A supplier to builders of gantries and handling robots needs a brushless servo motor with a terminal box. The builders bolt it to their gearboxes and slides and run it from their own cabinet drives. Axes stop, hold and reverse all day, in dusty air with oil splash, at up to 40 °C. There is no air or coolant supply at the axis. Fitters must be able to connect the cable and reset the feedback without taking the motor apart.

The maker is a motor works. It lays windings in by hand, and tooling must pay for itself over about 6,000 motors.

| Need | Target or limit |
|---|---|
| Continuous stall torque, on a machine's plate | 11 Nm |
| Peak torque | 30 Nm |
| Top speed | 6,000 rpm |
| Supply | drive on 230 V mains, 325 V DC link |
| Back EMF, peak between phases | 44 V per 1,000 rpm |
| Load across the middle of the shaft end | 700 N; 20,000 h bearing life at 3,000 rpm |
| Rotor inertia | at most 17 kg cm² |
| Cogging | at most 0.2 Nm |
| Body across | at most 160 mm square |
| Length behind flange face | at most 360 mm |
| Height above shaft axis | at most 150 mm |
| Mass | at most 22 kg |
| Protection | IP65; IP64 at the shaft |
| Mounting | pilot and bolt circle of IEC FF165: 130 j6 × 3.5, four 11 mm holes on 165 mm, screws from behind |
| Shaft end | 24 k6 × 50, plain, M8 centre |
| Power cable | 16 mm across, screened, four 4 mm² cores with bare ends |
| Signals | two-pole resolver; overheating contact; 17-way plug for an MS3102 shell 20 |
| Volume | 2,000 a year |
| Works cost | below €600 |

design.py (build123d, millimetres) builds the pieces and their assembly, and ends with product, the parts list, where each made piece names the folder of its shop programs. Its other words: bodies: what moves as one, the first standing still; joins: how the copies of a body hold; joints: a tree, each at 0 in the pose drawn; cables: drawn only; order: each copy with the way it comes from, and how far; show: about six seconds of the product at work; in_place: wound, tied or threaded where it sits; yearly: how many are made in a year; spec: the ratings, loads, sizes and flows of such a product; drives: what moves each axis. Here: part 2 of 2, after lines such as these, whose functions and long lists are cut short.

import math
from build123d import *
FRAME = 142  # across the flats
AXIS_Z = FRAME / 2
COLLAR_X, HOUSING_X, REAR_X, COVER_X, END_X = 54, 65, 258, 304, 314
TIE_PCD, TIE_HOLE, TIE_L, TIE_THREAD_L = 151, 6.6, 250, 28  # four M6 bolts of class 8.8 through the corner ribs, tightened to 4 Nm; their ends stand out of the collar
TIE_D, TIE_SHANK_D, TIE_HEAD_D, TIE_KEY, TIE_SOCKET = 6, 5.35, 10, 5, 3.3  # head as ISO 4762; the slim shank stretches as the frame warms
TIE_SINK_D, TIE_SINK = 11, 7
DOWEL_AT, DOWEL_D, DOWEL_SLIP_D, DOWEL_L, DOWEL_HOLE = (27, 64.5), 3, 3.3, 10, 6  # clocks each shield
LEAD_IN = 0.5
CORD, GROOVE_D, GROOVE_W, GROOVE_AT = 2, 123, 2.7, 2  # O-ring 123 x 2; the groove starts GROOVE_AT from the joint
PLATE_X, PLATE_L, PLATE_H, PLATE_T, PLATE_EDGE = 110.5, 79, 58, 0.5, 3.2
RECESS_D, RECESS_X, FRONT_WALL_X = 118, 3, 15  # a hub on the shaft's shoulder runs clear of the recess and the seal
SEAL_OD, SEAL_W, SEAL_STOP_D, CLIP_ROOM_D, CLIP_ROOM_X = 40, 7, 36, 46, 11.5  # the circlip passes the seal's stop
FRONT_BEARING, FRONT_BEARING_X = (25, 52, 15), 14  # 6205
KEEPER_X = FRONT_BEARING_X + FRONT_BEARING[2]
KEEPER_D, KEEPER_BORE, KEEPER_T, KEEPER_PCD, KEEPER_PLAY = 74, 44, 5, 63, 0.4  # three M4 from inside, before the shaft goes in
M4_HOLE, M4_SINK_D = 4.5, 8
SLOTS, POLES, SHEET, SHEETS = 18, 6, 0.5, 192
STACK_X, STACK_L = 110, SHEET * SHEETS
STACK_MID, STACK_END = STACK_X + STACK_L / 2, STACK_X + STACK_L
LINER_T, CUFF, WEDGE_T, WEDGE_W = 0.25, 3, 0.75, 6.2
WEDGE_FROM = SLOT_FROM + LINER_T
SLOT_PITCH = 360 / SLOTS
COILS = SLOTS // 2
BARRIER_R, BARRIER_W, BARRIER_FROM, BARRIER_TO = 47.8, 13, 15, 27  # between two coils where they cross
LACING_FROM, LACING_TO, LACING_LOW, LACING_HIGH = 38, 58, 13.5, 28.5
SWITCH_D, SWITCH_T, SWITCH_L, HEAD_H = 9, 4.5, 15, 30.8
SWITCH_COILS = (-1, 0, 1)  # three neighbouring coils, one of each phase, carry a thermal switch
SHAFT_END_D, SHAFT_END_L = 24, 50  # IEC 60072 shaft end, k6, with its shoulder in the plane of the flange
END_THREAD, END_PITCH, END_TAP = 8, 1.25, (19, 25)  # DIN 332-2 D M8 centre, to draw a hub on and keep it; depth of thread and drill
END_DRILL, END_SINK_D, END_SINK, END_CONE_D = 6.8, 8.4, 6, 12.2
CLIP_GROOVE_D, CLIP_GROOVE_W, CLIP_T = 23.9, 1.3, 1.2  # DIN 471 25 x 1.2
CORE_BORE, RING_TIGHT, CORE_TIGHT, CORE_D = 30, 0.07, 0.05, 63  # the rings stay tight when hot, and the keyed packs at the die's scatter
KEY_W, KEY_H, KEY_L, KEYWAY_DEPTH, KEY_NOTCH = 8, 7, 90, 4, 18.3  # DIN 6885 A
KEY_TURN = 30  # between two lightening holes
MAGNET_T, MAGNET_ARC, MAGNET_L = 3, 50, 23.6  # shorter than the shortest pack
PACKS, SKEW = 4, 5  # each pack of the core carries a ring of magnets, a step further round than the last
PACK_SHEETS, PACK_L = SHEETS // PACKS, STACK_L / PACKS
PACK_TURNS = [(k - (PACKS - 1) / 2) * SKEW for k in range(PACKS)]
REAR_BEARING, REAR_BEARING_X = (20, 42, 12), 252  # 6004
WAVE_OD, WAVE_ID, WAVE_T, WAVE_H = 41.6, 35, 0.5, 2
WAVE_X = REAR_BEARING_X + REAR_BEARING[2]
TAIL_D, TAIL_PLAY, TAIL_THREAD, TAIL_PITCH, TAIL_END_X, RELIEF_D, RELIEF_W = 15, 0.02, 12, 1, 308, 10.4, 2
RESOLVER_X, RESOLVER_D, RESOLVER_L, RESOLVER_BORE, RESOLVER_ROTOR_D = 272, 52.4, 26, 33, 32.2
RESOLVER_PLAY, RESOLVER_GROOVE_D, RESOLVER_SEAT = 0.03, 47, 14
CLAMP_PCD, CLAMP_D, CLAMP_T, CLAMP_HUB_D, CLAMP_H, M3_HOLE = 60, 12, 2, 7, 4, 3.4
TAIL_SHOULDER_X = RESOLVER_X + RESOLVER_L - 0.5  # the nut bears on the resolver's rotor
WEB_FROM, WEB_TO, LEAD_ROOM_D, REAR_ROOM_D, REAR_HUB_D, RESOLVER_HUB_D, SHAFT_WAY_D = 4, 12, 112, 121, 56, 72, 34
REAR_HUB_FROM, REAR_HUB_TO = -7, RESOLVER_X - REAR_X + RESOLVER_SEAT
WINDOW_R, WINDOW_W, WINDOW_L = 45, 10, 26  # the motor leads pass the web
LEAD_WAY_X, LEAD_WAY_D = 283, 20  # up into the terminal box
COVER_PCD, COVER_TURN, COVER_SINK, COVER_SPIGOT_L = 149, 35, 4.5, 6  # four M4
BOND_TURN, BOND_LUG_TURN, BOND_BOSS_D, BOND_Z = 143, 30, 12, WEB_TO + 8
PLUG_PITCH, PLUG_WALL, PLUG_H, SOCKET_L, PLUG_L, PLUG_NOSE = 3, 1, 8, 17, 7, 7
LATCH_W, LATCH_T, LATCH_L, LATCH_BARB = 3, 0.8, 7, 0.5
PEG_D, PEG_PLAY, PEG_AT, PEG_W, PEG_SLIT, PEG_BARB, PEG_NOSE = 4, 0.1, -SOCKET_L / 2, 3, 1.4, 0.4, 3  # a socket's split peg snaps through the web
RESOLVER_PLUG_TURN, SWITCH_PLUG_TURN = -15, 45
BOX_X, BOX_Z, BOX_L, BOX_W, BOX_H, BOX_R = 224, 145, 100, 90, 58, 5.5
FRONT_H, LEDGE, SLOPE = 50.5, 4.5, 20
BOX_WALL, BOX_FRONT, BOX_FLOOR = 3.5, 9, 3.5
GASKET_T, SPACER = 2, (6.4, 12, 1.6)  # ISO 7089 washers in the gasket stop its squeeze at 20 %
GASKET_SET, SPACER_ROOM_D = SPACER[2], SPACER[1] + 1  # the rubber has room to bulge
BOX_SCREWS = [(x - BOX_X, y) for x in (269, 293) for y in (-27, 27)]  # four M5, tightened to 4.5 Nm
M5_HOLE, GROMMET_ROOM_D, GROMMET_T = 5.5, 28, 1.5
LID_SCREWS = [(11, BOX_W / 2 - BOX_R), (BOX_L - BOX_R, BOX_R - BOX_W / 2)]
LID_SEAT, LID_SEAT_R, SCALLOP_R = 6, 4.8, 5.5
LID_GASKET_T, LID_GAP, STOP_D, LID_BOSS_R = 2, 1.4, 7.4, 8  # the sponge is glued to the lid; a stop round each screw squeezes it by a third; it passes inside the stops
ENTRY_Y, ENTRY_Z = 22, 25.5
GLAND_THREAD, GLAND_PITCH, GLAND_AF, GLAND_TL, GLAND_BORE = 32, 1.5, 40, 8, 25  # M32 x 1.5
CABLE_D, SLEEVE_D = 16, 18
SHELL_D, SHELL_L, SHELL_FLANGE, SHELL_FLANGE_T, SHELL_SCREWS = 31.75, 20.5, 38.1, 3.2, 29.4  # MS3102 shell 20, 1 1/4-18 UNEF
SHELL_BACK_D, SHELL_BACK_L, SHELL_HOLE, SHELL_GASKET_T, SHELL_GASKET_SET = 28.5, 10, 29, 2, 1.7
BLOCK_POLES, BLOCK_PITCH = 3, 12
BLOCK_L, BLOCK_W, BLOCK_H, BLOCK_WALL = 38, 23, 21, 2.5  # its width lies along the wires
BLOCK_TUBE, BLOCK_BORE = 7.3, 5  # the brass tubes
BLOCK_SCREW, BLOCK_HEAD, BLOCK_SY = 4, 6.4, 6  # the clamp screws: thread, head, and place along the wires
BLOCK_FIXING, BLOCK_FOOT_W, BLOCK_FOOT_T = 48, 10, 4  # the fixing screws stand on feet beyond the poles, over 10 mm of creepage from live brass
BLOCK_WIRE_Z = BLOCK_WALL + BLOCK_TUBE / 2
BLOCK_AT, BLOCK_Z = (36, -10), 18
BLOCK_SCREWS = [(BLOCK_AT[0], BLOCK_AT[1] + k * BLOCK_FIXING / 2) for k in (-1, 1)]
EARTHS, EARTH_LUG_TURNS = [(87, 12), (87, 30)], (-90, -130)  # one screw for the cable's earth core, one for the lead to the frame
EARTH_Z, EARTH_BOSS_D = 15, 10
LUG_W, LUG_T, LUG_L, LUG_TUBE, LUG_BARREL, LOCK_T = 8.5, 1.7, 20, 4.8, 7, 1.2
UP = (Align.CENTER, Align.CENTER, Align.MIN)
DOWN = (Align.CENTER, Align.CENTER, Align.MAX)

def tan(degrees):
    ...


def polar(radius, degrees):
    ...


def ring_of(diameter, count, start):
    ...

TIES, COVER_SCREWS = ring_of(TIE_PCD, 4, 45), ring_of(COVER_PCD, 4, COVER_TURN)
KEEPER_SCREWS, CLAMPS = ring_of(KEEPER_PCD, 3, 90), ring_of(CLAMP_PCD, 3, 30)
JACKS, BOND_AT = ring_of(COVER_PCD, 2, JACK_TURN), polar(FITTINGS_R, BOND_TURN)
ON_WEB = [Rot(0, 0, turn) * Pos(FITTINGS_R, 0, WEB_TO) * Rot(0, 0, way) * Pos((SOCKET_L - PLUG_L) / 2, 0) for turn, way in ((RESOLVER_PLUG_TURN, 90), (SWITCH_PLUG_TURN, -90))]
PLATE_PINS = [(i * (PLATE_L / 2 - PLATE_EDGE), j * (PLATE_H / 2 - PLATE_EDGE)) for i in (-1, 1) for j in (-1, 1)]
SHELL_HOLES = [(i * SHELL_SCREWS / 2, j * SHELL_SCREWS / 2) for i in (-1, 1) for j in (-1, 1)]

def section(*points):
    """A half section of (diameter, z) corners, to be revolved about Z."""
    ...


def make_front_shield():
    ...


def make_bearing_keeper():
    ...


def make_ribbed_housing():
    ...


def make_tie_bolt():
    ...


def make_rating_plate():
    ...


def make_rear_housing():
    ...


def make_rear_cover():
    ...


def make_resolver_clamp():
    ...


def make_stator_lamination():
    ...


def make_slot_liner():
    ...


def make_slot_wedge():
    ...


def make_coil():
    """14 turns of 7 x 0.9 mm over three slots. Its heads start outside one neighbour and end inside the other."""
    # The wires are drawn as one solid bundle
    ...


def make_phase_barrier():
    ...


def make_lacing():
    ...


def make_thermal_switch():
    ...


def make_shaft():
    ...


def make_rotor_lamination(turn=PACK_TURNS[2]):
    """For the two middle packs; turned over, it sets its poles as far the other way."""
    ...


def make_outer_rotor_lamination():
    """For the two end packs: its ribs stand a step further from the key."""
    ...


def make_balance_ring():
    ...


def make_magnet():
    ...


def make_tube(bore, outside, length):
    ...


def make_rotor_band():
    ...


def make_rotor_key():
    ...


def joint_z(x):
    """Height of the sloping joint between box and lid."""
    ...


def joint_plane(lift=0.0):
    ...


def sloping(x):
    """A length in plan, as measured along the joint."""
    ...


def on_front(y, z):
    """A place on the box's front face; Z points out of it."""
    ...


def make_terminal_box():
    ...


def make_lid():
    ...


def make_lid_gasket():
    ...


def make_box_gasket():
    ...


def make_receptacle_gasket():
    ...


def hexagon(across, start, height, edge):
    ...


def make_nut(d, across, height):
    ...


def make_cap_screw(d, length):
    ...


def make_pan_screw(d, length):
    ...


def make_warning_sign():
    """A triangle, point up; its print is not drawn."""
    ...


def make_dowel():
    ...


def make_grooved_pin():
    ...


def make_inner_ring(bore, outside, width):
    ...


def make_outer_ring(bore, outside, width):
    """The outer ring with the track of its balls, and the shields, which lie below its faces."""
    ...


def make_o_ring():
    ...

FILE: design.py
def make_shaft_seal():
    r, h, w = FRONT_BEARING[0] / 2, (SEAL_OD - FRONT_BEARING[0]) / 2, SEAL_W
    case = [(0.93, 0), (1, 0.1), (1, 0.9), (0.93, 1), (0.76, 1), (0.72, 0.95), (0.72, 0.28)]
    lip = [(0.3, 0.28), (0.25, 0.42), (0.3, 0.56), (0.3, 0.76), (0.36, 0.8), (0.36, 0.88), (0.3, 0.95), (0.23, 0.95), (0, 0.72), (0.205, 0.28), (0.22, 0)]
    with BuildPart() as seal:
        with BuildSketch(Plane.XZ):
            with BuildLine():
                Polyline(*[(r + a * h, b * w) for a, b in case], *[(r + a * w, b * w) for a, b in lip], close=True)
            make_face()
            with Locations((r + 0.34 * w, 0.66 * w)):
                Circle(0.07 * w)  # garter spring
        revolve(axis=Axis.Z)
    return seal.part


def make_circlip(groove_d, thickness, back, lug):
    inner, lug_w, gap, hole = groove_d / 2, 4, 4.2, 2
    across = (gap + lug_w) / 2
    with BuildPart() as ring:
        with BuildSketch() as flat:
            with Locations((0, 0.2 * back)):
                Circle(inner + 0.8 * back)
            with Locations((-across, -0.6 * inner), (across, -0.6 * inner)):
                Rectangle(lug_w, inner + lug, align=(Align.CENTER, Align.MAX))
            Circle(inner + lug, mode=Mode.INTERSECT)
            Circle(inner, mode=Mode.SUBTRACT)
            Rectangle(gap, inner + 2 * lug, align=(Align.CENTER, Align.MAX), mode=Mode.SUBTRACT)
            fillet(flat.vertices(), 0.15 * back)
            down = math.sqrt((inner + lug - hole) ** 2 - across**2)
            with Locations((-across, -down), (across, -down)):
                Circle(hole / 2, mode=Mode.SUBTRACT)
        extrude(amount=thickness)
    return ring.part


def make_wave_washer():
    rise = (WAVE_H - WAVE_T) / 2
    wave = lambda d: Edge.make_spline([(*polar(d / 2, a), rise + rise * math.cos(math.radians(3 * a))) for a in range(0, 360, 10)], periodic=True)
    with BuildPart() as washer:
        extrude(Face.make_surface_from_curves(wave(WAVE_ID), wave(WAVE_OD)), amount=WAVE_T, dir=(0, 0, 1))
    return washer.part


def make_resolver_stator():
    outside, groove_end = RESOLVER_D - RESOLVER_PLAY, RESOLVER_SEAT + CLAMP_T + 1
    with BuildPart() as stator:
        revolve(section((RESOLVER_BORE, 0), (outside - 1, 0), (outside, 0.5), (outside, RESOLVER_SEAT), (RESOLVER_GROOVE_D, RESOLVER_SEAT), (RESOLVER_GROOVE_D, groove_end),
                        (outside, groove_end), (outside, RESOLVER_L), (outside - 4, RESOLVER_L), (outside - 4, RESOLVER_L - 2), (RESOLVER_BORE, RESOLVER_L - 2)), Axis.Z)
    return stator.part


def make_resolver_rotor():
    hub = TAIL_D + 6
    with BuildPart() as rotor:
        revolve(section((TAIL_D, 0), (hub, 0), (hub, 2), (RESOLVER_ROTOR_D, 2), (RESOLVER_ROTOR_D, 12), (RESOLVER_ROTOR_D - 6, 12), (RESOLVER_ROTOR_D - 6, 15), (RESOLVER_ROTOR_D, 15),
                        (RESOLVER_ROTOR_D, RESOLVER_L - 3), (hub, RESOLVER_L - 3), (hub, RESOLVER_L), (TAIL_D, RESOLVER_L)), Axis.Z)
    return rotor.part


def make_gland_body():
    with BuildPart() as body:
        add(hexagon(GLAND_AF, 0, 4.8, 0.3))
        revolve(section((0, -GLAND_TL), (GLAND_THREAD - 1.4, -GLAND_TL), (GLAND_THREAD, 0.7 - GLAND_TL), (GLAND_THREAD, 1), (35, 1), (35, 15), (0, 15)), Axis.Z)
        revolve(section((0, -GLAND_TL), (GLAND_BORE, -GLAND_TL), (GLAND_BORE, 6), (30, 6), (30, 15), (0, 15)), Axis.Z, mode=Mode.SUBTRACT)
    return body.part


def make_gland_nut():
    with BuildPart() as nut:
        with Locations((0, 0, 8)):
            Cylinder(GLAND_AF / 2 - 0.3, 11.5, align=UP)
        fillet(nut.faces().sort_by(Axis.Z)[-1].edges(), 3.5)
        add(hexagon(GLAND_AF, 7.5, 6.5, 1))
        revolve(section((0, 7), (35.1, 7), (35.1, 15.5), (30, 16.5), (30, 20), (0, 20)), Axis.Z, mode=Mode.SUBTRACT)
    return nut.part


def make_gland_insert():
    grip = SLEEVE_D - 0.4
    with BuildPart() as insert:
        revolve(section((grip, 6), (29.9, 6), (29.9, 19.6), (33, 19.6), (32, 22), (29, 23), (grip, 23)), Axis.Z)
    return insert.part


def make_cable_sleeve():
    return make_tube(CABLE_D, SLEEVE_D, 30)


CONTACTS = [(0, 0), *ring_of(9.4, 6, 0), *ring_of(18, 10, 18)]  # 17 contacts of size 16
CONTACT_COLLAR_D, CONTACT_COLLAR_L = 2.6, 3  # holds each contact in the insert
CUP_END = SHELL_BACK_L + 4


def make_receptacle_shell():
    pitch, mouth = 25.4 / 18, SHELL_FLANGE_T + SHELL_L
    r, roots = SHELL_D / 2, [SHELL_FLANGE_T + 4.5 + k * pitch for k in range(12)]
    with BuildPart() as shell:
        with BuildSketch():
            RectangleRounded(SHELL_FLANGE, SHELL_FLANGE, 4)
            with Locations(*SHELL_HOLES):
                Circle(M3_HOLE / 2, mode=Mode.SUBTRACT)
        extrude(amount=SHELL_FLANGE_T)
        with BuildSketch(Plane.XZ):
            with BuildLine():
                Polyline((r - 0.3, roots[-1]), (r - 0.7, mouth), (0, mouth), (0, -SHELL_BACK_L), (SHELL_BACK_D / 2, -SHELL_BACK_L), (SHELL_BACK_D / 2, 1), (r - 0.3, 1), (r - 0.3, roots[0]))
                for z in roots[:-1]:  # the coupling thread's crests, as rings
                    ThreePointArc((r - 0.3, z), (r, z + pitch / 2), (r - 0.3, z + pitch))
            make_face()
        revolve(axis=Axis.Z)
        revolve(section((0, -SHELL_BACK_L), (24, -SHELL_BACK_L), (24, 2), (26, 2), (26, 5), (24, 5), (24, 8), (27, 8), (27, mouth), (0, mouth)), Axis.Z, mode=Mode.SUBTRACT)
        with Locations((0, 13.2, 8)):
            Box(2.4, 2.4, mouth - 10, align=UP)  # the key for the plug
    return shell.part


def make_receptacle_insert():
    with BuildPart() as insert:
        revolve(section((0, -SHELL_BACK_L), (24, -SHELL_BACK_L), (24, 2), (26, 2), (26, 5), (24, 5), (24, 8), (0, 8)), Axis.Z)  # its bead lies in a groove of the shell
        with Locations(*CONTACTS):
            Cylinder(0.8, 2 * SHELL_BACK_L, mode=Mode.SUBTRACT)
            Cylinder(CONTACT_COLLAR_D / 2, CONTACT_COLLAR_L, mode=Mode.SUBTRACT)
    return insert.part


def make_receptacle_pins():
    with BuildPart() as pins:
        with Locations(*CONTACTS):
            Cylinder(CONTACT_COLLAR_D / 2, CONTACT_COLLAR_L)
            with Locations((0, 0, -SHELL_BACK_L)):
                Cylinder(0.8, SHELL_BACK_L + 18, align=UP)
                Cylinder(1.3, CUP_END - SHELL_BACK_L, align=DOWN)  # solder cup
    return pins.part


def make_grommet():
    with BuildPart() as grommet:
        with Locations((0, 0, 1), (0, 0, -GROMMET_T - 1)):
            Cylinder(12.5, 2)
        fillet(grommet.edges().filter_by(GeomType.CIRCLE), 0.8)
        Cylinder(LEAD_WAY_D / 2, GROMMET_T, align=DOWN)
        Cylinder(7.5, 12, mode=Mode.SUBTRACT)
    return grommet.part


def make_block_housing():
    with BuildPart() as housing:
        with BuildSketch():
            SlotCenterToCenter(BLOCK_FIXING, BLOCK_FOOT_W)
            with GridLocations(BLOCK_FIXING, 1, 2, 1):
                Circle(M4_HOLE / 2, mode=Mode.SUBTRACT)
        extrude(amount=BLOCK_FOOT_T)
        Box(BLOCK_L, BLOCK_W, 2 * BLOCK_WIRE_Z, align=UP)
        with GridLocations(BLOCK_PITCH, 2 * BLOCK_SY, BLOCK_POLES, 2):
            Cylinder(BLOCK_HEAD / 2 + 1.5, BLOCK_H, align=UP)
            with Locations((0, 0, BLOCK_WIRE_Z)):
                Cylinder(BLOCK_SCREW / 2 + 0.5, BLOCK_H, align=UP, mode=Mode.SUBTRACT)
            with Locations((0, 0, BLOCK_WIRE_Z + BLOCK_TUBE / 2)):
                Cylinder(BLOCK_HEAD / 2 + 0.25, BLOCK_H, align=UP, mode=Mode.SUBTRACT)  # room for the head to come down
        with GridLocations(BLOCK_PITCH, 1, BLOCK_POLES, 1):
            with Locations(Location((0, 0, BLOCK_WIRE_Z), (90, 0, 0))):
                Cylinder(BLOCK_TUBE / 2 + 0.03, BLOCK_W + 1, mode=Mode.SUBTRACT)
    return housing.part


def make_block_tubes():
    with BuildPart() as tubes:
        with GridLocations(BLOCK_PITCH, 1, BLOCK_POLES, 1):
            with Locations(Location((0, 0, BLOCK_WIRE_Z), (90, 0, 0))):
                Cylinder(BLOCK_TUBE / 2, BLOCK_W - 4)
                Cylinder(BLOCK_BORE / 2, BLOCK_W, mode=Mode.SUBTRACT)
            with Locations((0, -BLOCK_SY, BLOCK_WIRE_Z), (0, BLOCK_SY, BLOCK_WIRE_Z)):
                Cylinder(BLOCK_SCREW / 2 + 0.03, BLOCK_H, align=UP, mode=Mode.SUBTRACT)
    return tubes.part


def make_block_screws():
    tip = BLOCK_WIRE_Z + BLOCK_BORE / 2
    with BuildPart() as screws:
        with GridLocations(BLOCK_PITCH, 2 * BLOCK_SY, BLOCK_POLES, 2):
            with Locations((0, 0, tip)):
                Cylinder(BLOCK_SCREW / 2, BLOCK_H - 1.5 - tip, align=UP)
            with Locations((0, 0, BLOCK_H - 1.5)):
                Cylinder(BLOCK_HEAD / 2, 0.7 * BLOCK_SCREW, align=DOWN)
                Box(BLOCK_HEAD + 1, 0.8, 1.8, mode=Mode.SUBTRACT)
    return screws.part


def plug_contacts(ways):
    """Across and up, in two rows."""
    return [((k // 2 - (ways - 2) / 4) * PLUG_PITCH, PLUG_H / 2 + (k % 2 - 0.5) * PLUG_PITCH) for k in range(ways)]


def plug_nose(ways, play=0.0):
    """The plug's nose across X; one corner is cut off as the key."""
    with BuildSketch(Plane.YZ) as nose:
        with Locations((0, PLUG_H / 2)):
            Rectangle(ways / 2 * PLUG_PITCH - 2 * play, 2 * PLUG_PITCH - 2 * play)
        chamfer(nose.vertices().group_by(Axis.Y)[0].sort_by(Axis.X)[0], 1)
    return nose.sketch


def split_peg():
    """Two barbed legs, down from the origin."""
    shank, barb, behind = PEG_D - PEG_PLAY, PEG_D + 2 * PEG_BARB, WEB_FROM - WEB_TO - 2 * PEG_PLAY
    with BuildPart() as peg:
        revolve(section((0, 0), (shank, 0), (shank, behind), (barb, behind), (barb, behind - LEAD_IN), (PEG_D - 2 * PEG_BARB, behind - PEG_NOSE), (0, behind - PEG_NOSE)), Axis.Z)
        Box(barb, PEG_W, PEG_NOSE - behind, align=DOWN, mode=Mode.INTERSECT)
        with Locations((0, 0, -1)):
            Box(PEG_SLIT, PEG_W, PEG_NOSE - behind, align=DOWN, mode=Mode.SUBTRACT)
    return peg.part


def make_socket(ways):
    """Its mouth is at the origin and faces +X; it stands on Z = 0. The contacts inside are not drawn"""
    with BuildPart() as socket:
        Box(SOCKET_L, ways / 2 * PLUG_PITCH + 2 * PLUG_WALL, PLUG_H, align=(Align.MAX, Align.CENTER, Align.MIN))
        extrude(plug_nose(ways), amount=-PLUG_NOSE, mode=Mode.SUBTRACT)
        with BuildSketch(Plane.XZ):
            Polygon((2 - LATCH_L, PLUG_H), (4 - LATCH_L, PLUG_H), (2 - LATCH_L, PLUG_H + LATCH_BARB + 0.1), align=None)  # the catch
        extrude(amount=LATCH_W / 2, both=True)
        with Locations((PEG_AT, 0)):
            add(split_peg())
    return socket.part


def make_plug(ways):
    arm = PLUG_H + LATCH_BARB + 0.2
    with BuildPart() as plug:
        Box(PLUG_L, ways / 2 * PLUG_PITCH + 2 * PLUG_WALL, PLUG_H, align=(Align.MIN, Align.CENTER, Align.MIN))
        extrude(plug_nose(ways, 0.05), amount=0.2 - PLUG_NOSE)
        with BuildSketch(Plane.XZ):  # the latch
            Polygon((PLUG_L, PLUG_H), (PLUG_L, arm + LATCH_T), (-LATCH_L, arm + LATCH_T), (-LATCH_L, arm), (1.2 - LATCH_L, PLUG_H + 0.1), (1.9 - LATCH_L, PLUG_H + 0.1), (1.9 - LATCH_L, arm),
                    (PLUG_L - 2, arm), (PLUG_L - 2, PLUG_H), align=None)
        extrude(amount=LATCH_W / 2, both=True)
    return plug.part


def make_earth_lug():
    barrel = LUG_L - LUG_W / 2 - LUG_BARREL
    with BuildPart() as lug:
        with BuildSketch():
            Circle(LUG_W / 2)
            Polygon((0, -LUG_W / 2), (LUG_W / 2, -LUG_W / 2), (barrel + 0.5, -1.5), (barrel + 0.5, 1.5), (LUG_W / 2, LUG_W / 2), (0, LUG_W / 2), align=None)
            Circle(5.3 / 2, mode=Mode.SUBTRACT)
        extrude(amount=LUG_T)
        with BuildSketch(Plane.YZ.offset(barrel)):
            with Locations((0, LUG_TUBE / 2 + 0.1)):
                Circle(LUG_TUBE / 2)
                Circle(3.1 / 2, mode=Mode.SUBTRACT)
        extrude(amount=LUG_BARREL)
    return lug.part


def make_lock_washer():
    with BuildPart() as washer:
        add(make_tube(5.1, 9.2, LOCK_T))
        with Locations(Location((3.6, 0, LOCK_T / 2), (30, 0, 0))):
            Box(4, 0.3, 4 * LOCK_T, mode=Mode.SUBTRACT)  # the slanting split
    return washer.part


# ================================================================ Places
def on_axis(x, turn=0.0, at=(0, 0), flip=False):
    """Station x of the motor's axis; the piece's Z points to the rear, or flipped to the shaft end."""
    return Location(Plane.YZ.offset(x)) * Pos(at[0], at[1] + AXIS_Z) * Rot(0, 0, turn) * Rot(0, 180 * flip, 0)


BOX = Pos(BOX_X, 0, BOX_Z)
GLAND, RECEPTACLE = BOX * on_front(-ENTRY_Y, ENTRY_Z), BOX * on_front(ENTRY_Y, ENTRY_Z) * Pos(0, 0, SHELL_GASKET_SET)
BLOCK = BOX * Pos(*BLOCK_AT, BLOCK_Z) * Rot(0, 0, 90)
PLATE = Location(Plane.XZ.offset(FRAME / 2)) * Pos(PLATE_X, AXIS_Z)
SLOT_TURNS, COIL_TURNS = [k * SLOT_PITCH for k in range(SLOTS)], [2 * k * SLOT_PITCH for k in range(COILS)]
GROOVE_MID = GROOVE_AT + GROOVE_W / 2
SWITCH_TURNS = [(2 * k + 1.5) * SLOT_PITCH for k in SWITCH_COILS]
SWITCHES = [on_axis(STACK_END + HEAD_H, turn) * Pos(BARRIER_R, 0) for turn in SWITCH_TURNS]
RESOLVER_PLUG, SWITCH_PLUG = (on_axis(REAR_X) * place for place in ON_WEB)
EARTH_POINTS = [*[BOX * Pos(*at, EARTH_Z) * Rot(0, 0, turn) for at, turn in zip(EARTHS, EARTH_LUG_TURNS)], on_axis(REAR_X + BOND_Z, BOND_LUG_TURN, BOND_AT)]


def heads(height):
    """The stations at a height over both ends of the stack."""
    return STACK_X - height, STACK_END + height


def pack(k):
    """The places of the laminations in a pack of the rotor's core; the two front packs are turned over about the key."""
    over = PACK_TURNS[k] < 0
    return [on_axis(STACK_X + k * PACK_L + (n + over) * SHEET) * Rot(180 * over, 0, 0) for n in range(PACK_SHEETS)]


def squeezed(free, set_to):
    return Pos(0, 0, (set_to - free) / 2)


if __name__ == "__main__":
    stator_lamination, rotor_lamination, outer_rotor_lamination = make_stator_lamination(), make_rotor_lamination(), make_outer_rotor_lamination()
    magnet, balance_ring, thermal_switch = make_magnet(), make_balance_ring(), make_thermal_switch()
    slot_liner, slot_wedge, coil, phase_barrier, lacing = make_slot_liner(), make_slot_wedge(), make_coil(), make_phase_barrier(), make_lacing()
    o_ring, dowel, grooved_pin, resolver_clamp = make_o_ring(), make_dowel(), make_grooved_pin(), make_resolver_clamp()
    tie_bolt, spacer = make_tie_bolt(), make_tube(*SPACER)
    earth_lug, earth_washer, lock_washer, earth_screw = make_earth_lug(), make_tube(5.3, 10, 1), make_lock_washer(), make_pan_screw(5, 12)
    keeper_screw, cover_screw, clamp_screw, box_screw = (make_cap_screw(*size) for size in ((4, 16), (4, 16), (3, 10), (5, 16)))
    lid_screw, small_screw, block_screw = make_pan_screw(4, 16), make_pan_screw(3, 10), make_pan_screw(4, 12)
    assembly = Compound(children=[
        on_axis(HOUSING_X) * make_ribbed_housing(),  # Ribbed housing-1
        on_axis(0) * make_front_shield(),  # Front shield-1
        on_axis(REAR_X) * make_rear_housing(),  # Rear housing-1
        on_axis(COVER_X) * make_rear_cover(),  # Rear cover-1
        on_axis(END_X) * make_warning_sign(),  # Warning sign-1
        *[on_axis(x) * o_ring for x in (HOUSING_X + GROOVE_MID, REAR_X - GROOVE_MID, COVER_X - GROOVE_MID)],  # O-ring
        *[on_axis(x - DOWEL_L / 2, at=DOWEL_AT) * dowel for x in (HOUSING_X, REAR_X)],  # Dowel
        *[on_axis(COVER_X - TIE_SINK, at=at) * tie_bolt for at in TIES],  # Tie bolt
        *[on_axis(END_X - COVER_SINK, at=at) * cover_screw for at in COVER_SCREWS],  # Cover screw
        PLATE * make_rating_plate(),  # Rating plate-1
        *[PLATE * Pos(u, v, PLATE_T) * grooved_pin for u, v in PLATE_PINS],  # Grooved pin
        *[on_axis(STACK_X + k * SHEET) * stator_lamination for k in range(SHEETS)],  # Stator lamination
        *[on_axis(STACK_X - CUFF, turn) * slot_liner for turn in SLOT_TURNS],  # Slot liner
        *[on_axis(STACK_END + CUFF, turn) * Location((WEDGE_FROM, 0, 0), (0, 90, 0)) * slot_wedge for turn in SLOT_TURNS],  # Slot wedge
        *[on_axis(STACK_MID, turn) * coil for turn in COIL_TURNS],  # Coil
        *[on_axis(x, turn + SLOT_PITCH / 2) * Location((BARRIER_R, 0, 0), (0, 90, 0)) * phase_barrier for x in heads((BARRIER_FROM + BARRIER_TO) / 2) for turn in COIL_TURNS],  # Phase barrier
        *[on_axis(x, turn + SLOT_PITCH / 2) * lacing for x in heads((LACING_LOW + LACING_HIGH) / 2) for turn in COIL_TURNS],  # Lacing
        *[place * thermal_switch for place in SWITCHES],  # Thermal switch
        on_axis(0) * make_shaft(),  # Shaft-1
        on_axis(STACK_MID) * Location((CORE_BORE / 2 - KEYWAY_DEPTH, 0, 0), (0, 90, 0)) * make_rotor_key(),  # Rotor key-1
        *[place * balance_ring for place in (on_axis(STACK_X, flip=True), on_axis(STACK_END))],  # Balance ring
        *[place * rotor_lamination for place in (*pack(1), *pack(2))],  # Rotor lamination
        *[place * outer_rotor_lamination for place in (*pack(0), *pack(3))],  # Outer rotor lamination
        *[on_axis(STACK_X + (k + 0.5) * PACK_L - MAGNET_L / 2, KEY_TURN + pole * 360 / POLES + turn - MAGNET_ARC / 2) * magnet for k, turn in enumerate(PACK_TURNS) for pole in range(POLES)],  # Magnet
        on_axis(STACK_X) * make_rotor_band(),  # Rotor band-1
        on_axis(FRONT_BEARING_X) * make_inner_ring(*FRONT_BEARING),  # Front bearing inner ring-1
        on_axis(FRONT_BEARING_X) * make_outer_ring(*FRONT_BEARING),  # Front bearing outer ring-1
        on_axis(FRONT_BEARING_X - CLIP_T) * make_circlip(CLIP_GROOVE_D, CLIP_T, 3, 4.4),  # Circlip-1
        on_axis(KEEPER_X) * make_bearing_keeper(),  # Bearing keeper-1
        *[on_axis(KEEPER_X + KEEPER_T, at=at) * keeper_screw for at in KEEPER_SCREWS],  # Keeper screw
        on_axis(RECESS_X + 0.3 + SEAL_W, flip=True) * make_shaft_seal(),  # Shaft seal-1
        on_axis(REAR_BEARING_X) * make_inner_ring(*REAR_BEARING),  # Rear bearing inner ring-1
        on_axis(REAR_BEARING_X) * make_outer_ring(*REAR_BEARING),  # Rear bearing outer ring-1
        on_axis(WAVE_X) * make_wave_washer(),  # Wave washer-1
        on_axis(RESOLVER_X) * make_resolver_stator(),  # Resolver stator-1
        on_axis(RESOLVER_X) * make_resolver_rotor(),  # Resolver rotor-1
        on_axis(RESOLVER_X + RESOLVER_L) * make_tube(13, 24, 2.5),  # Resolver washer-1
        on_axis(RESOLVER_X + RESOLVER_L + 2.5) * make_nut(TAIL_THREAD, 18, 6),  # Resolver nut-1
        *[on_axis(REAR_X + REAR_HUB_TO, at=at) * resolver_clamp for at in CLAMPS],  # Resolver clamp
        *[on_axis(REAR_X + REAR_HUB_TO + CLAMP_H, at=at) * clamp_screw for at in CLAMPS],  # Clamp screw
        RESOLVER_PLUG * make_socket(6),  # Resolver socket-1
        RESOLVER_PLUG * make_plug(6),  # Resolver plug-1
        SWITCH_PLUG * make_socket(2),  # Switch socket-1
        SWITCH_PLUG * make_plug(2),  # Switch plug-1
        Pos(BOX_X, 0, FRAME) * squeezed(GASKET_T, GASKET_SET) * make_box_gasket(),  # Box gasket-1
        *[Pos(BOX_X + x, y, FRAME) * spacer for x, y in BOX_SCREWS],  # Box spacer
        BOX * make_terminal_box(),  # Terminal box-1
        *[BOX * Pos(x, y, BOX_FLOOR) * box_screw for x, y in BOX_SCREWS],  # Box screw
        BOX * Pos(LEAD_WAY_X - BOX_X, 0, BOX_FLOOR) * make_grommet(),  # Grommet-1
        BLOCK * make_block_housing(),  # Terminal block-1
        BLOCK * make_block_tubes(),  # Terminals-1
        BLOCK * make_block_screws(),  # Terminal screws-1
        *[BOX * Pos(x, y, BLOCK_Z + BLOCK_FOOT_T) * block_screw for x, y in BLOCK_SCREWS],  # Block screw
        *[place * earth_lug for place in EARTH_POINTS],  # Earth lug
        *[place * Pos(0, 0, LUG_T) * earth_washer for place in EARTH_POINTS],  # Earth washer
        *[place * Pos(0, 0, LUG_T + 1) * lock_washer for place in EARTH_POINTS],  # Earth lock washer
        *[place * Pos(0, 0, LUG_T + 1 + LOCK_T) * earth_screw for place in EARTH_POINTS],  # Earth screw
        GLAND * Rot(0, 0, 30) * make_gland_body(),  # Gland body-1
        GLAND * make_gland_insert(),  # Gland insert-1
        GLAND * Rot(0, 0, 20) * make_gland_nut(),  # Gland nut-1
        GLAND * make_cable_sleeve(),  # Cable sleeve-1
        BOX * on_front(ENTRY_Y, ENTRY_Z) * squeezed(SHELL_GASKET_T, SHELL_GASKET_SET) * make_receptacle_gasket(),  # Receptacle gasket-1
        RECEPTACLE * make_receptacle_shell(),  # Receptacle shell-1
        RECEPTACLE * make_receptacle_insert(),  # Receptacle insert-1
        RECEPTACLE * make_receptacle_pins(),  # Receptacle pins-1
        *[RECEPTACLE * Pos(u, v, SHELL_FLANGE_T) * small_screw for u, v in SHELL_HOLES],  # Receptacle screw
        BOX * Location(joint_plane(LID_GAP - sloping(LID_GASKET_T))) * Pos((LID_GASKET_T - LID_GAP) * tan(SLOPE), 0) * make_lid_gasket(),  # Lid gasket-1
        BOX * make_lid(),  # Lid-1
        *[BOX * Pos(x, y, joint_z(x) + LID_SEAT) * lid_screw for x, y in LID_SCREWS],  # Lid screw
    ])

# ================================================================ The product
def copies(name, count, first=1):
    return [f"{name}-{k}" for k in range(first, first + count)]


def made(folder, material, finish, **more):
    return {"folder": folder, "material": material, "finish": finish, **more}


def bought(name, material, finish, grams, **more):
    return {"bought": name, "material": material, "finish": finish, "grams": grams, **more}


def thread(male, d, pitch, start, end, at=(0, 0)):
    return {"male": male, "d": d, "pitch": pitch, "from": [*at, start], "to": [*at, end]}


def one_by_one(names, way, travel):
    return [{"put": [name], "from": way, "travel": travel} for name in names]


def put(names, way, travel):
    return {"put": names if isinstance(names, list) else [names], "from": way, "travel": travel}


def stacked(sheets):
    return [{"put": sheets[:1]}, *one_by_one(sheets[1:], REAR, 2)]


def earthing(k, way, travel):
    return one_by_one([f"Earth {name}-{k}" for name in ("lug", "washer", "lock washer", "screw")], way, travel)


def plugged(name, place):
    return {"put": [name], "path": [[round(v, 2) for v in place.x_axis.direction * (PLUG_NOSE + 1)], [35, 0, 0]]}


def cable(d, finish, *stations):
    """A cable through (point, direction) stations; a station without a direction follows its neighbours."""
    points = [Vector(s[0]) if isinstance(s[0], (tuple, Vector)) else Vector(s) for s in stations]
    ways = [Vector(s[1]) if isinstance(s[0], (tuple, Vector)) else (points[k + 1] - points[k]).normalized() + (points[k] - points[k - 1]).normalized() for k, s in enumerate(stations)]
    return {"d": d, "finish": finish, "through": [["frame", [round(v, 1) for v in p], [round(v, 2) for v in w.normalized()]] for p, w in zip(points, ways)]}

def elbow(start, end):
    """Two stations with a third between them, so that the cable turns from one to the other in an even arc."""
    (a, u), (b, w) = ((Vector(point), Vector(way)) for point, way in (start, end))
    return start, ((a + b) / 2 + (u - w) * 0.17 * (b - a).length, (b - a).normalized() * 1.5 - (u + w) * 0.3), end


def offset_bend(start, end):
    """Two stations that point the same way, with a third between them: two equal arcs."""
    a, way, b = Vector(start[0]), Vector(start[1]), Vector(end[0])
    chord = (b - a).normalized()
    return start, ((a + b) / 2, chord * 2 * chord.dot(way) - way), end


def on_head(turn, radius, height):
    """A point over the rear winding head."""
    y, z = polar(radius, turn)
    return STACK_END + height, y, AXIS_Z + z


def round_head(turn, rise=0.0):
    return rise, *polar(1, turn + 90)


FRONT, REAR, ABOVE, BELOW, NEAR = (-1, 0, 0), (1, 0, 0), (0, 0, 1), (0, 0, -1), (0, -1, 0)
BLACK = "#24252e paint"
STATOR_SHEETS = copies("Stator lamination", SHEETS)
ROTOR_PACKS = [copies(name, PACK_SHEETS, 1 + k // 2 * PACK_SHEETS) for k, name in enumerate(("Outer rotor lamination", "Rotor lamination", "Rotor lamination", "Outer rotor lamination"))]
ROTOR_SHEETS = [sheet for sheets in ROTOR_PACKS for sheet in sheets]
MAGNETS = copies("Magnet", POLES * PACKS)
RESOLVER = "frameless resolver, size 21, 52.37 across, two-pole, 7 V 10 kHz, ratio 0.5"
GLAND_NAME = "brass cable gland M32 x 1.5, 40 across flats, cable 13 to 20 mm, IP68, with O-ring and screen contact"
RECEPTACLE_NAME = "box receptacle MS3102 20-29P, 17 pins, 500 V 13 A, keyed"
BLOCK_NAME = "motor terminal block, 3 poles, 10 mm2, 450 V, 57 A, thermoset, with two fixing feet"
CONNECTOR = "wire-to-wire {}, {} ways, 3 mm pitch, keyed and latched, crimp contacts, 250 V 5 A, 125 C"
BLOCK_CLAMPS, BLOCK_TIP = [(k * BLOCK_PITCH, side * BLOCK_SY) for k in (-1, 0, 1) for side in (-1, 1)], BLOCK_WIRE_Z + BLOCK_BORE / 2

SHEATH_X = BOX_X - 3  # where the sheath ends inside the gland
POWER_CABLE = [((SHEATH_X, -ENTRY_Y, BOX_Z + ENTRY_Z), FRONT), ((BOX_X - 32, -ENTRY_Y, BOX_Z + ENTRY_Z), FRONT), (150, -15, 169), (109, -2, 165), (77, 21, 158), (55, 57, 146), (46, 103, 128), (55, 168, 100),
               (90, 227, 72), (133, 257, 54), (181, 262, 42), (224, 254, 32), (272, 222, 26), (285, 170, 25), (245, 122, 25), (170, 108, 25), (108, 120, 25), (70, 156, 25), (64, 204, 25), (93, 257, 25), (131, 290, 26),
               (187, 316, 23), (223, 317, 14), (258, 301, 8), (295, 250, 8), (296, 185, 8), (250, 135, 8), (170, 122, 8), (105, 137, 8), (66, 178, 8), (64, 230, 8), (93, 278, 8), (124, 305, 8), (155, 311, 8), (190, 302, 8),
               (226, 272, 8), ((250, 226, 8), (0.35, -1, 0))]
WIRE_D, SIGNAL_D = 3.6, 1.2  # 4 mm2 cores and sleeved bundles of winding wire; 0.25 mm2 signal wire
PHASE_COLOURS = ["brown plastic", "black plastic", "grey plastic"]
SIGNAL_COLOURS = ["red", "white", "black", "orange", "yellow", "blue", "purple", "purple"]  # excitation, sine, cosine, thermal switches
BLOCK_X, POLE_Z, GLAND_Z = BOX_X + BLOCK_AT[0], BOX_Z + BLOCK_Z + BLOCK_WIRE_Z, BOX_Z + ENTRY_Z
POLE_Y = [BLOCK_AT[1] + (k - 1) * BLOCK_PITCH for k in range(BLOCK_POLES)]
WINDOW_X, WINDOW_Z, FLOOR_Z = REAR_X + WEB_FROM, AXIS_Z + WINDOW_R, BOX_Z + BOX_FLOOR


def lug_ends(place):
    """Into the barrel of an earth lug: its mouth, and the wire's end."""
    mouth = LUG_L - LUG_W / 2
    return [((place * Pos(x, 0, LUG_TUBE / 2 + 0.1)).position, -place.x_axis.direction) for x in (mouth + 1, mouth - 1)]


def backward(stations):
    return [(point, -Vector(way)) for point, way in reversed(stations)]


def power_cores():
    """From the end of the cable's sheath to the terminal block and the earth lug."""
    cores = [cable(WIRE_D, colour, ((SHEATH_X, dy - ENTRY_Y, GLAND_Z + dz), REAR), *offset_bend(((BOX_X + 1.5, dy - ENTRY_Y, GLAND_Z + dz), REAR), ((BLOCK_X - BLOCK_W / 2, y, POLE_Z), REAR)),
                   ((BLOCK_X - 2, y, POLE_Z), REAR))
             for colour, y, (dy, dz) in zip(PHASE_COLOURS, POLE_Y, ((-3, -1), (0.5, -4), (4, -1)))]
    between_poles, over = (POLE_Y[0] + POLE_Y[1]) / 2, BOX_Z + BLOCK_Z + BLOCK_H + 2.5  # the earth core leaves the clamp screws free
    earth = cable(WIRE_D, "green plastic", ((SHEATH_X, -ENTRY_Y, GLAND_Z + 3), REAR), ((BLOCK_X - 5, between_poles, over), REAR), ((BLOCK_X + 10, between_poles, over), REAR),
                  ((BLOCK_X + 38, -24, over - 12), (1, 0, -0.7)), *lug_ends(EARTH_POINTS[0]))
    return [*cores, earth]


def bonding_lead():
    """From the rear housing's earth screw, up through the grommet, to the box's second earth screw."""
    x, y = LEAD_WAY_X + 4.2, -3.2
    frame, box = backward(lug_ends(EARTH_POINTS[2])), lug_ends(EARTH_POINTS[1])
    return cable(WIRE_D, "green plastic", frame[0], *elbow(frame[1], ((x, y, WINDOW_Z + 18), ABOVE)), *elbow(((x, y, FLOOR_Z), ABOVE), box[0]), box[1])


def motor_leads():
    """From the first coil of each phase through the web's window and the grommet to the terminal block."""
    leads = []
    for colour, y, first, window_y, (dx, dy) in zip(PHASE_COLOURS, POLE_Y, (3, 2, 1), (-7, -3, 1), ((0.2, -5.5), (-0.8, -1.8), (2.8, 0.5))):
        x, start = LEAD_WAY_X + dx, Vector(on_head(COIL_TURNS[first] + 14, 53, 28))
        leads.append(cable(WIRE_D, colour, (start, Vector(WINDOW_X + 50, window_y, WINDOW_Z) - start), ((WINDOW_X + 1, window_y, WINDOW_Z), REAR), ((x - 15, window_y, WINDOW_Z), REAR), ((x, dy, WINDOW_Z + 15), ABOVE),
                           *elbow(((x, dy, FLOOR_Z), ABOVE), ((BLOCK_X + BLOCK_W / 2 - 1, y, POLE_Z), FRONT)), ((BLOCK_X + 2, y, POLE_Z), FRONT)))
    return leads


def coil_links():
    """The end of a coil to the start of the next of its phase, and the last three ends to the star point."""
    def link(start, span, r0, r1, lifts):
        steps = [(k / (len(lifts) + 1), lift) for k, lift in enumerate(lifts, 1)]
        over = [(on_head(start + span * t, r0 + (r1 - r0) * t, HEAD_H + 2 + lift), round_head(start + span * t)) for t, lift in steps]
        return cable(WIRE_D, "#e6dcc0 fabric", (on_head(start, r0, HEAD_H - 0.6), round_head(start, 0.3)), *over, (on_head(start + span, r1, HEAD_H - 0.6), round_head(start + span, -0.3)))
    flat, over_switch = (0, 0, 0), (0, SWITCH_T, SWITCH_T + 0.5)
    return [*[link(COIL_TURNS[k] + 46, 88, 43, 53, over_switch if k == 6 else flat) for k in range(1, 7)], *[link(COIL_TURNS[k] + 46, 2 * SLOT_PITCH, 41, 41, (0,)) for k in (7, 8)]]


def in_rear(turn, radius, x):
    """A point behind the web."""
    return on_head(turn, radius, x - STACK_END)


def into_socket(place, across, up):
    return (place * Pos(0.3 - SOCKET_L, across, up)).position, place.x_axis.direction


def into_plug(place, across, up):
    return (place * Pos(PLUG_L - 0.3, across, up)).position, -place.x_axis.direction


def resolver_leads():
    """The excitation, sine and cosine pairs, in a loop that lets the resolver turn, to their socket."""
    leads = []
    for colour, (across, up) in zip(SIGNAL_COLOURS, plug_contacts(6)):
        turn, lift = RESOLVER_PLUG_TURN - 48 + across, up - PLUG_H / 2
        leads.append(cable(SIGNAL_D, f"{colour} plastic", (in_rear(turn, RESOLVER_D / 2 - 0.3, RESOLVER_X + RESOLVER_L - 4 + lift), (0, *polar(1, turn))),
                           (in_rear(turn + 4, 42 - across / 2, RESOLVER_X + 17 + lift), (-1, *polar(1, turn + 40))), into_socket(RESOLVER_PLUG, across, up)))
    return leads


def switch_leads():
    """The three switches in series, and from both ends of the row through the web's window to their socket."""
    ends = [[((place * Pos(0, side * (SWITCH_L / 2 - 0.2), SWITCH_T / 2)).position, place.y_axis.direction) for side in (-1, 1)] for place in SWITCHES]
    first = [*backward(ends[0][:1]), (on_head(SWITCH_TURNS[0] - 17, 44, HEAD_H + 8), REAR), (on_head(SWITCH_TURNS[0], 43, HEAD_H + 14), round_head(SWITCH_TURNS[0])),
             (on_head(SWITCH_TURNS[1] + 15, 43, HEAD_H + 16), round_head(SWITCH_TURNS[1] + 15))]
    last = [ends[-1][1], (on_head(SWITCH_TURNS[-1] + 16, 43, HEAD_H + 8), (1, 0, -0.6))]
    leads = [cable(SIGNAL_D, "purple plastic", a[1], b[0]) for a, b in zip(ends, ends[1:])]
    for start, y, contact in zip((first, last), (9, 6), plug_contacts(2)):
        leads.append(cable(SIGNAL_D, "purple plastic", *start, ((WINDOW_X, y, WINDOW_Z - 3), REAR), *elbow(((WINDOW_X + 4, y, WINDOW_Z - 3), REAR), into_socket(SWITCH_PLUG, *contact))))
    return leads


def signal_wires():
    """From the receptacle's solder cups, down through the grommet, to the two plugs."""
    cups = sorted(((RECEPTACLE * Pos(u, v, 1 - CUP_END)).position for u, v in CONTACTS if u < -1 or u == v == 0), key=lambda cup: cup.Z)
    wires = []
    for k, (colour, cup, (across, up)) in enumerate(zip(SIGNAL_COLOURS[::-1], cups, [*plug_contacts(2), *plug_contacts(6)[::-1]])):
        x, y = LEAD_WAY_X - 2.1 + 1.5 * (k // 2), 3.6 + 1.5 * (k % 2)
        radius = 48 - 2 * (k % 2)
        if k < 2:
            end = [(in_rear(SWITCH_PLUG_TURN - 12, radius, x + 4), round_head(SWITCH_PLUG_TURN + 168)), (in_rear(SWITCH_PLUG_TURN - 23, radius + 3, x - 1.5), FRONT), into_plug(SWITCH_PLUG, across, up)]
        else:
            end = [(in_rear(SWITCH_PLUG_TURN - 20, radius, x + 3), round_head(SWITCH_PLUG_TURN + 160)), into_plug(RESOLVER_PLUG, across, up)]
        wires.append(cable(SIGNAL_D, f"{colour} plastic", (cup, REAR), ((BLOCK_X + 12, cup.Y, cup.Z), REAR), ((x, y, FLOOR_Z + 3), BELOW), ((x, y, WINDOW_Z + 13), BELOW),
                           (in_rear(SWITCH_PLUG_TURN + 20, radius, x + 3), round_head(SWITCH_PLUG_TURN + 200)), *end))
    return wires


product = {
    "name": "Brushless servo motor, 142 frame, with resolver and terminal box",
    "yearly": 2000,
    "pieces": {
        "Ribbed housing": made("ribbed_housing", "aluminium 6063-T6", BLACK),
        "Front shield": made("front_shield", "aluminium A356", BLACK, threads=[thread(False, TIE_D, 1, HOUSING_X, COLLAR_X, at) for at in TIES]),
        "Rear housing": made("rear_housing", "aluminium A356", BLACK),
        "Rear cover": made("rear_cover", "aluminium A356", BLACK),
        "Terminal box": made("terminal_box", "aluminium A356", BLACK),
        "Lid": made("lid", "aluminium A380", BLACK),
        "Shaft": made("shaft", "steel C45", "bright steel", threads=[thread(True, TAIL_THREAD, TAIL_PITCH, TAIL_SHOULDER_X + RELIEF_W, TAIL_END_X),
                                                                     thread(False, END_THREAD, END_PITCH, END_SINK - SHAFT_END_L, END_TAP[0] - SHAFT_END_L)]),
        "Stator lamination": made("stator_lamination", "electrical steel M400-50A", "grey steel"),
        "Rotor lamination": made("rotor_lamination", "electrical steel M400-50A", "grey steel"),
        "Outer rotor lamination": made("outer_rotor_lamination", "electrical steel M400-50A", "grey steel"),
        "Balance ring": made("balance_ring", "aluminium 6061-T6", "aluminium"),
        "Bearing keeper": made("bearing_keeper", "structural steel S355", "zinc steel"),
        "Resolver clamp": made("resolver_clamp", "free-cutting steel 11SMnPb30", "zinc steel"),
        "Rating plate": made("rating_plate", "aluminium 5052-H32", "#e4e4df paint"),
        "Tie bolt": made("tie_bolt", "bolt steel 23MnB4", "blackened steel", threads=[thread(True, TIE_D, 1, TIE_THREAD_L - TIE_L, -TIE_L)]),
        "Slot liner": made("slot_liner", "PET", "white plastic", flexible=True),
        "Slot wedge": made("slot_wedge", "PET", "white plastic"),
        "Phase barrier": made("phase_barrier", "PET", "white plastic", flexible=True),
        "Box gasket": made("box_gasket", "rubber FKM", "black rubber"),  # 70 Shore A; it lies on the hot rear housing, like the O-rings
        "Lid gasket": made("lid_gasket", "foam", "black rubber"),
        "Receptacle gasket": made("receptacle_gasket", "rubber NBR", "black rubber"),
        "Coil": bought("enamelled copper winding wire, class F, 7 x 0.9 mm, 14 turns", "copper", "copper", 225),
        "Lacing": bought("polyester lacing cord, 2 mm flat", "polyester cord", "#e6dcc0 fabric", 0.1, flexible=True),
        "Thermal switch": bought("winding thermal switch, sleeved, opens at 150 C, 250 V 2.5 A", "steel", "blue plastic", 2),
        "Magnet": bought("arc magnet NdFeB N35UH, R31.5 x R34.5 x 23.6, 50 degrees, unmagnetised", "neodymium iron boron", "nickel", 15.3),  # the poles are magnetised on the banded rotor
        "Rotor band": bought("glass banding tape, resin-impregnated, 0.25 mm", "glass fibre", "#c9c08a plastic", 10),
        "Rotor key": bought(f"parallel key DIN6885 A {KEY_W} x {KEY_H} x {KEY_L}, steel C45", "steel C45", "bright steel", 39),
        # Both bearings are ordered as 2Z C3: two shields, the wider clearance, and polyurea grease for 160 C, filled for life
        "Front bearing inner ring": {"bought": "BEARING 6205"},
        "Front bearing outer ring": {"bought": "BEARING 6205"},
        "Rear bearing inner ring": {"bought": "BEARING 6004"},
        "Rear bearing outer ring": {"bought": "BEARING 6004"},
        "Circlip": bought("shaft circlip DIN 471 25 x 1.2, groove 23.9 x 1.3", "spring steel", "blackened spring steel", 1.8),
        "Wave washer": bought("wave spring washer for bearing 6004, 41.6 x 35 x 0.5, 3.5 high when free, 75 N at 2", "spring steel", "bright steel", 1.6, flexible=True),
        "Shaft seal": bought("rotary shaft seal 25 x 40 x 7, type A, FKM", "rubber FKM", "black rubber", 12),  # its spring faces the machine's oil
        "O-ring": {"bought": f"ORING {GROOVE_D}x{CORD}", "material": "rubber FKM"},
        "Resolver stator": bought(RESOLVER, "steel", "bright steel", 200),
        "Resolver rotor": bought(RESOLVER, "steel", "grey steel", 90),
        "Resolver washer": {"bought": "ISO7089 M12"},
        "Resolver nut": {"bought": "ISO4035 M12x1"},
        "Resolver socket": bought(CONNECTOR.format("socket with snap-in peg", 6), "PA6", "black plastic", 2),
        "Resolver plug": bought(CONNECTOR.format("plug", 6), "PA6", "black plastic", 1.4),
        "Switch socket": bought(CONNECTOR.format("socket with snap-in peg", 2), "PA6", "black plastic", 0.9),
        "Switch plug": bought(CONNECTOR.format("plug", 2), "PA6", "black plastic", 0.6),
        "Dowel": {"bought": f"ISO2338 {DOWEL_D}x{DOWEL_L}"},
        "Cover screw": {"bought": "ISO4762 M4x16", "finish": "blackened steel"},
        "Keeper screw": {"bought": "ISO4762 M4x16"},
        "Clamp screw": {"bought": "ISO4762 M3x10"},
        "Box screw": {"bought": "ISO4762 M5x16"},
        "Box spacer": {"bought": "ISO7089 M6"},
        "Block screw": {"bought": "ISO7045 M4x12"},
        "Receptacle screw": {"bought": "ISO7045 M3x10", "finish": "blackened steel"},
        "Lid screw": {"bought": "ISO7045 M4x16", "finish": "zinc steel"},
        "Earth screw": {"bought": "ISO7045 M5x12"},
        "Earth lock washer": bought("spring lock washer M5, DIN 127 B, 5.1 x 9.2 x 1.2", "zinc steel", "zinc steel", 0.4),
        "Earth washer": {"bought": "ISO7089 M5"},
        "Earth lug": bought("bare ring terminal 4 mm2, M5", "copper, tinned", "tin", 1.5),
        "Grooved pin": bought("grooved pin 2 x 4, round head, steel, ISO 8746", "mild steel", "zinc steel", 0.15),
        "Warning sign": bought("hot-surface sign ISO 7010 W017, self-adhesive polyester, 50 a side, for 150 C", "PET", "yellow plastic", 0.3),
        "Grommet": bought("rubber grommet for a 20 mm hole, 20 x 15, 1.5 mm panel", "rubber EPDM", "black rubber", 1.9, flexible=True),
        "Terminal block": bought(BLOCK_NAME, "bakelite", "#4a3426 plastic", 14),
        "Terminals": bought(BLOCK_NAME, "brass", "brass", 10.8, threads=[thread(False, BLOCK_SCREW, 0.7, BLOCK_TIP, BLOCK_TIP + 0.62, at) for at in BLOCK_CLAMPS]),
        "Terminal screws": bought(BLOCK_NAME, "zinc steel", "zinc steel", 4.5, threads=[thread(True, BLOCK_SCREW, 0.7, BLOCK_TIP, BLOCK_H - 4.3, at) for at in BLOCK_CLAMPS]),
        "Gland body": bought(GLAND_NAME, "brass", "nickel-plated", 78, threads=[thread(True, GLAND_THREAD, GLAND_PITCH, 0, -GLAND_TL)]),
        "Gland insert": bought(GLAND_NAME, "rubber", "#77788a rubber", 10),
        "Gland nut": bought(GLAND_NAME, "brass", "nickel-plated", 39),
        "Cable sleeve": bought("rubber cable sleeve 16 x 18 x 30", "rubber CR", "#3c3e52 rubber", 2.3),
        "Receptacle shell": bought(RECEPTACLE_NAME, "aluminium", "nickel-plated", 26),
        "Receptacle insert": bought(RECEPTACLE_NAME, "rubber CR", "black rubber", 10),
        "Receptacle pins": bought(RECEPTACLE_NAME, "brass", "gold", 11),
    },
    "bodies": {
        "frame": ["Ribbed housing-1"],
        "rotor": ["Shaft-1", "Rotor key-1", *copies("Balance ring", 2), *ROTOR_SHEETS, *MAGNETS, "Rotor band-1", "Front bearing inner ring-1", "Rear bearing inner ring-1", "Circlip-1",
                  "Resolver rotor-1", "Resolver washer-1", "Resolver nut-1"],
    },
    # The resolver nut and all screws but the lid's, the terminals' and the earth screws are set with threadlocker, which is not listed as a join
    "joins": [
        *[[sheet, "Ribbed housing-1", "press"] for sheet in STATOR_SHEETS],  # shrunk in
        *[[a, b, "weld"] for sheets in (STATOR_SHEETS, *ROTOR_PACKS) for a, b in zip(sheets, sheets[1:])],  # six TIG seams without filler run along each pack, in its grooves
        *[[sheet, "Shaft-1", "press"] for sheet in ROTOR_SHEETS],
        *[[part, "Shaft-1", "press"] for part in (*copies("Balance ring", 2), "Front bearing inner ring-1", "Rear bearing inner ring-1")],
        # A magnet is glued to every lamination under it, and the band to every magnet; one of each is named
        *[[name, ROTOR_PACKS[k // POLES][PACK_SHEETS // 2], "glue"] for k, name in enumerate(MAGNETS)],
        ["Rotor band-1", "Magnet-1", "glue"],
        ["Circlip-1", "Shaft-1", "snap"],
        # The varnish bonds the whole winding, its insulation and the stack; one neighbour of each piece is named
        *[[f"Slot liner-{k + 1}", STATOR_SHEETS[SHEETS // 2], "glue"] for k in range(SLOTS)],
        *[[f"Coil-{k + 1}", f"Slot liner-{2 * k + 1}", "glue"] for k in range(COILS)],
        *[[f"Slot wedge-{k + 1}", f"Coil-{(k - 3 * (k % 2)) % SLOTS // 2 + 1}", "glue"] for k in range(SLOTS)],
        *[[f"Phase barrier-{k + 1}", f"Coil-{k % COILS + 1}", "glue"] for k in range(2 * COILS)],
        *[[f"Lacing-{k + 1}", f"Coil-{k % COILS + 1}", "tie"] for k in range(2 * COILS)],
        *[[f"Thermal switch-{n + 1}", f"Coil-{k % COILS + 1}", "glue"] for n, k in enumerate(SWITCH_COILS)],
        *[[pin, "Ribbed housing-1", "press"] for pin in (*copies("Dowel", 2), *copies("Grooved pin", 4))],
        ["Shaft seal-1", "Front shield-1", "press"],
        *[[f"{name} socket-1", "Rear housing-1", "snap"] for name in ("Resolver", "Switch")],
        *[[f"{name} plug-1", f"{name} socket-1", "snap"] for name in ("Resolver", "Switch")],
        ["Grommet-1", "Terminal box-1", "snap"],
        ["Lid gasket-1", "Lid-1", "glue"],
        ["Warning sign-1", "Rear cover-1", "glue"],
        ["Cable sleeve-1", "Gland insert-1", "press"],  # the gland's nut squeezes its insert onto sleeve and cable
    ],
    "joints": [{"name": "shaft", "type": "hinge", "on": "frame", "moves": "rotor", "at": [0, 0, AXIS_Z], "axis": [1, 0, 0]}],
    # All nine coils act on all 24 magnets; one of each is named
    # Rated is the continuous stall torque and speed the highest, as on the plate. On its flange plate the motor holds 11 Nm to 4500 rpm and 9 Nm at 6000; in free air 11 Nm to 3000 rpm and 4 Nm at 6000
    "drives": [{"joint": "shaft", "by": ["Coil-1", "Magnet-1"], "rated": 11, "peak": 30, "speed": 6000 * 6, "brake": False}],
    # Power: the drive's inverter, 325 V DC link, 21 A at stall and 70 A in short bursts, limited and fused there -> power cable 4 x 4 mm2 -> gland -> terminal block U, V, W -> motor leads -> three coils a phase -> star point.
    # Earth: green-yellow core -> lug -> its own screw in bare metal of the box; a second screw -> 4 mm2 bonding lead -> screw in bare metal of the rear housing; stops and lid screws -> lid.
    # Resolver: the drive's excitation, 7 V 10 kHz 50 mA, and its sine and cosine inputs -> six pins of the receptacle -> six-way plug behind the cover -> three pairs.
    # Thermal switches: the drive's 24 V input, 10 mA -> two pins of the receptacle -> two-way plug behind the cover -> three switches in series, one a phase.
    # There is no brake; the stop button and torque removal are the drive's.
    # The signal pairs are twisted, the cable is screened and the inner leads have silicone insulation; all are drawn as plain wires
    "cables": [cable(CABLE_D, "#d9d7d2 plastic", *POWER_CABLE), *power_cores(), *motor_leads(), bonding_lead(), *coil_links(), *resolver_leads(), *switch_leads(), *signal_wires()],
    "order": [
        {"group": "stator", "steps": [
            {"group": "stator pack", "steps": stacked(STATOR_SHEETS)}, {"put": ["@stator pack"]},
            put(copies("Slot liner", SLOTS), REAR, STACK_L + 5),
            *[{"put": [name], "in_place": "wound"} for name in copies("Coil", COILS)],
            put(copies("Slot wedge", SLOTS), REAR, STACK_L + 40),
            put(copies("Phase barrier", COILS), FRONT, 20), put(copies("Phase barrier", COILS, COILS + 1), REAR, 20),
            {"put": copies("Lacing", 2 * COILS), "in_place": "tied"},
            put(copies("Thermal switch", len(SWITCHES)), REAR, 10)]},
        *[{"group": f"rotor pack {k + 1}", "steps": stacked(sheets)} for k, sheets in enumerate(ROTOR_PACKS)],
        {"group": "front end", "steps": [
            {"put": ["Front shield-1"]}, put(["Front bearing inner ring-1", "Front bearing outer ring-1"], REAR, 65), put("Bearing keeper-1", REAR, 50), put(copies("Keeper screw", 3), REAR, 60),
            put("O-ring-1", REAR, 10)]},
        {"group": "rotor", "steps": [
            {"put": ["Shaft-1"]}, put("Balance ring-1", REAR, 210), put("Rotor key-1", (0, 1, 0), 10),
            *[put(f"@rotor pack {k + 1}", REAR, 200 - k * PACK_L) for k in range(PACKS)], put("Balance ring-2", REAR, 110),
            *[put(name, (0, *polar(1, KEY_TURN + k % POLES * 360 / POLES + PACK_TURNS[k // POLES])), 10) for k, name in enumerate(MAGNETS)],
            {"put": ["Rotor band-1"], "in_place": "wound"},
            put(["Rear bearing inner ring-1", "Rear bearing outer ring-1"], REAR, 60),
            put("@front end", FRONT, 125), put("Circlip-1", FRONT, 70)]},  # a sleeve through the seal's seat presses on the inner ring
        {"put": ["Ribbed housing-1"]},
        put("@stator", REAR, 185), put("Dowel-1", FRONT, 10), put("Dowel-2", REAR, 10),
        put("@rotor", FRONT, 245),
        {"group": "rear end", "steps": [{"put": ["Rear housing-1"]}, put("O-ring-2", FRONT, 10), put("Wave washer-1", FRONT, 20)]},
        put("@rear end", REAR, 60),
        put(copies("Tie bolt", 4), REAR, 275),
        put("Shaft seal-1", FRONT, 65),  # on a fitting sleeve, over the shaft's shoulder
        put(["Resolver stator-1"], REAR, 40), put("Resolver rotor-1", REAR, 40), put("Resolver washer-1", REAR, 15), put("Resolver nut-1", REAR, 10),
        *[{"put": [f"Resolver clamp-{k + 1}"], "path": [[0, *polar(3, 30 + 120 * k)], [25, 0, 0]]} for k in range(3)],
        put(copies("Clamp screw", 3), REAR, 30),
        put(["Resolver socket-1", "Switch socket-1"], REAR, 40), *earthing(3, REAR, 40),
        put("Box gasket-1", ABOVE, 10), put(copies("Box spacer", 4), ABOVE, 10),
        {"group": "box", "steps": [{"put": ["Terminal box-1"]}, put("Grommet-1", ABOVE, 50)]},
        put("@box", ABOVE, 20), put(copies("Box screw", 4), ABOVE, 65),
        # The receptacle comes with its wires soldered on; their plugs go down through the grommet before the motor leads come up
        put("Receptacle gasket-1", FRONT, 10), put(["Receptacle shell-1", "Receptacle insert-1", "Receptacle pins-1"], FRONT, 25), put(copies("Receptacle screw", 4), FRONT, 35),
        plugged("Resolver plug-1", RESOLVER_PLUG), plugged("Switch plug-1", SWITCH_PLUG),
        put(["Terminal block-1", "Terminals-1", "Terminal screws-1"], ABOVE, 40), put(copies("Block screw", 2), ABOVE, 45),
        put(["Gland body-1", "Gland insert-1", "Gland nut-1"], FRONT, 20), put("Cable sleeve-1", FRONT, 35),
        *earthing(1, ABOVE, 45), *earthing(2, ABOVE, 45),
        {"group": "cover", "steps": [{"put": ["Rear cover-1"]}, put("O-ring-3", FRONT, 10)]},
        put("@cover", REAR, 15), put(copies("Cover screw", 4), REAR, 25),
        {"group": "lid", "steps": [{"put": ["Lid-1"]}, put("Lid gasket-1", BELOW, 15)]},
        put("@lid", ABOVE, 45), put(copies("Lid screw", 2), ABOVE, 55),
        put("Rating plate-1", NEAR, 10), put(copies("Grooved pin", 4), NEAR, 10),
        put("Warning sign-1", REAR, 10),
    ],
    "show": [{"move": {"shaft": 720}, "seconds": 2}, {"move": {"shaft": 450}, "seconds": 1.5}, {"move": {"shaft": 1800}, "seconds": 2.5, "steady": True}],
    "spec": {"grams": 20000, "volts": 230, "ip": 65, "mates": [["Front shield-1", "PCD 165"]],
             "loads": [{"on": "Shaft-1", "newtons": 700, "way": [0, 0, -1], "at": [-SHAFT_END_L / 2, 0, AXIS_Z]}]},  # a pinion or pulley on the shaft end
}
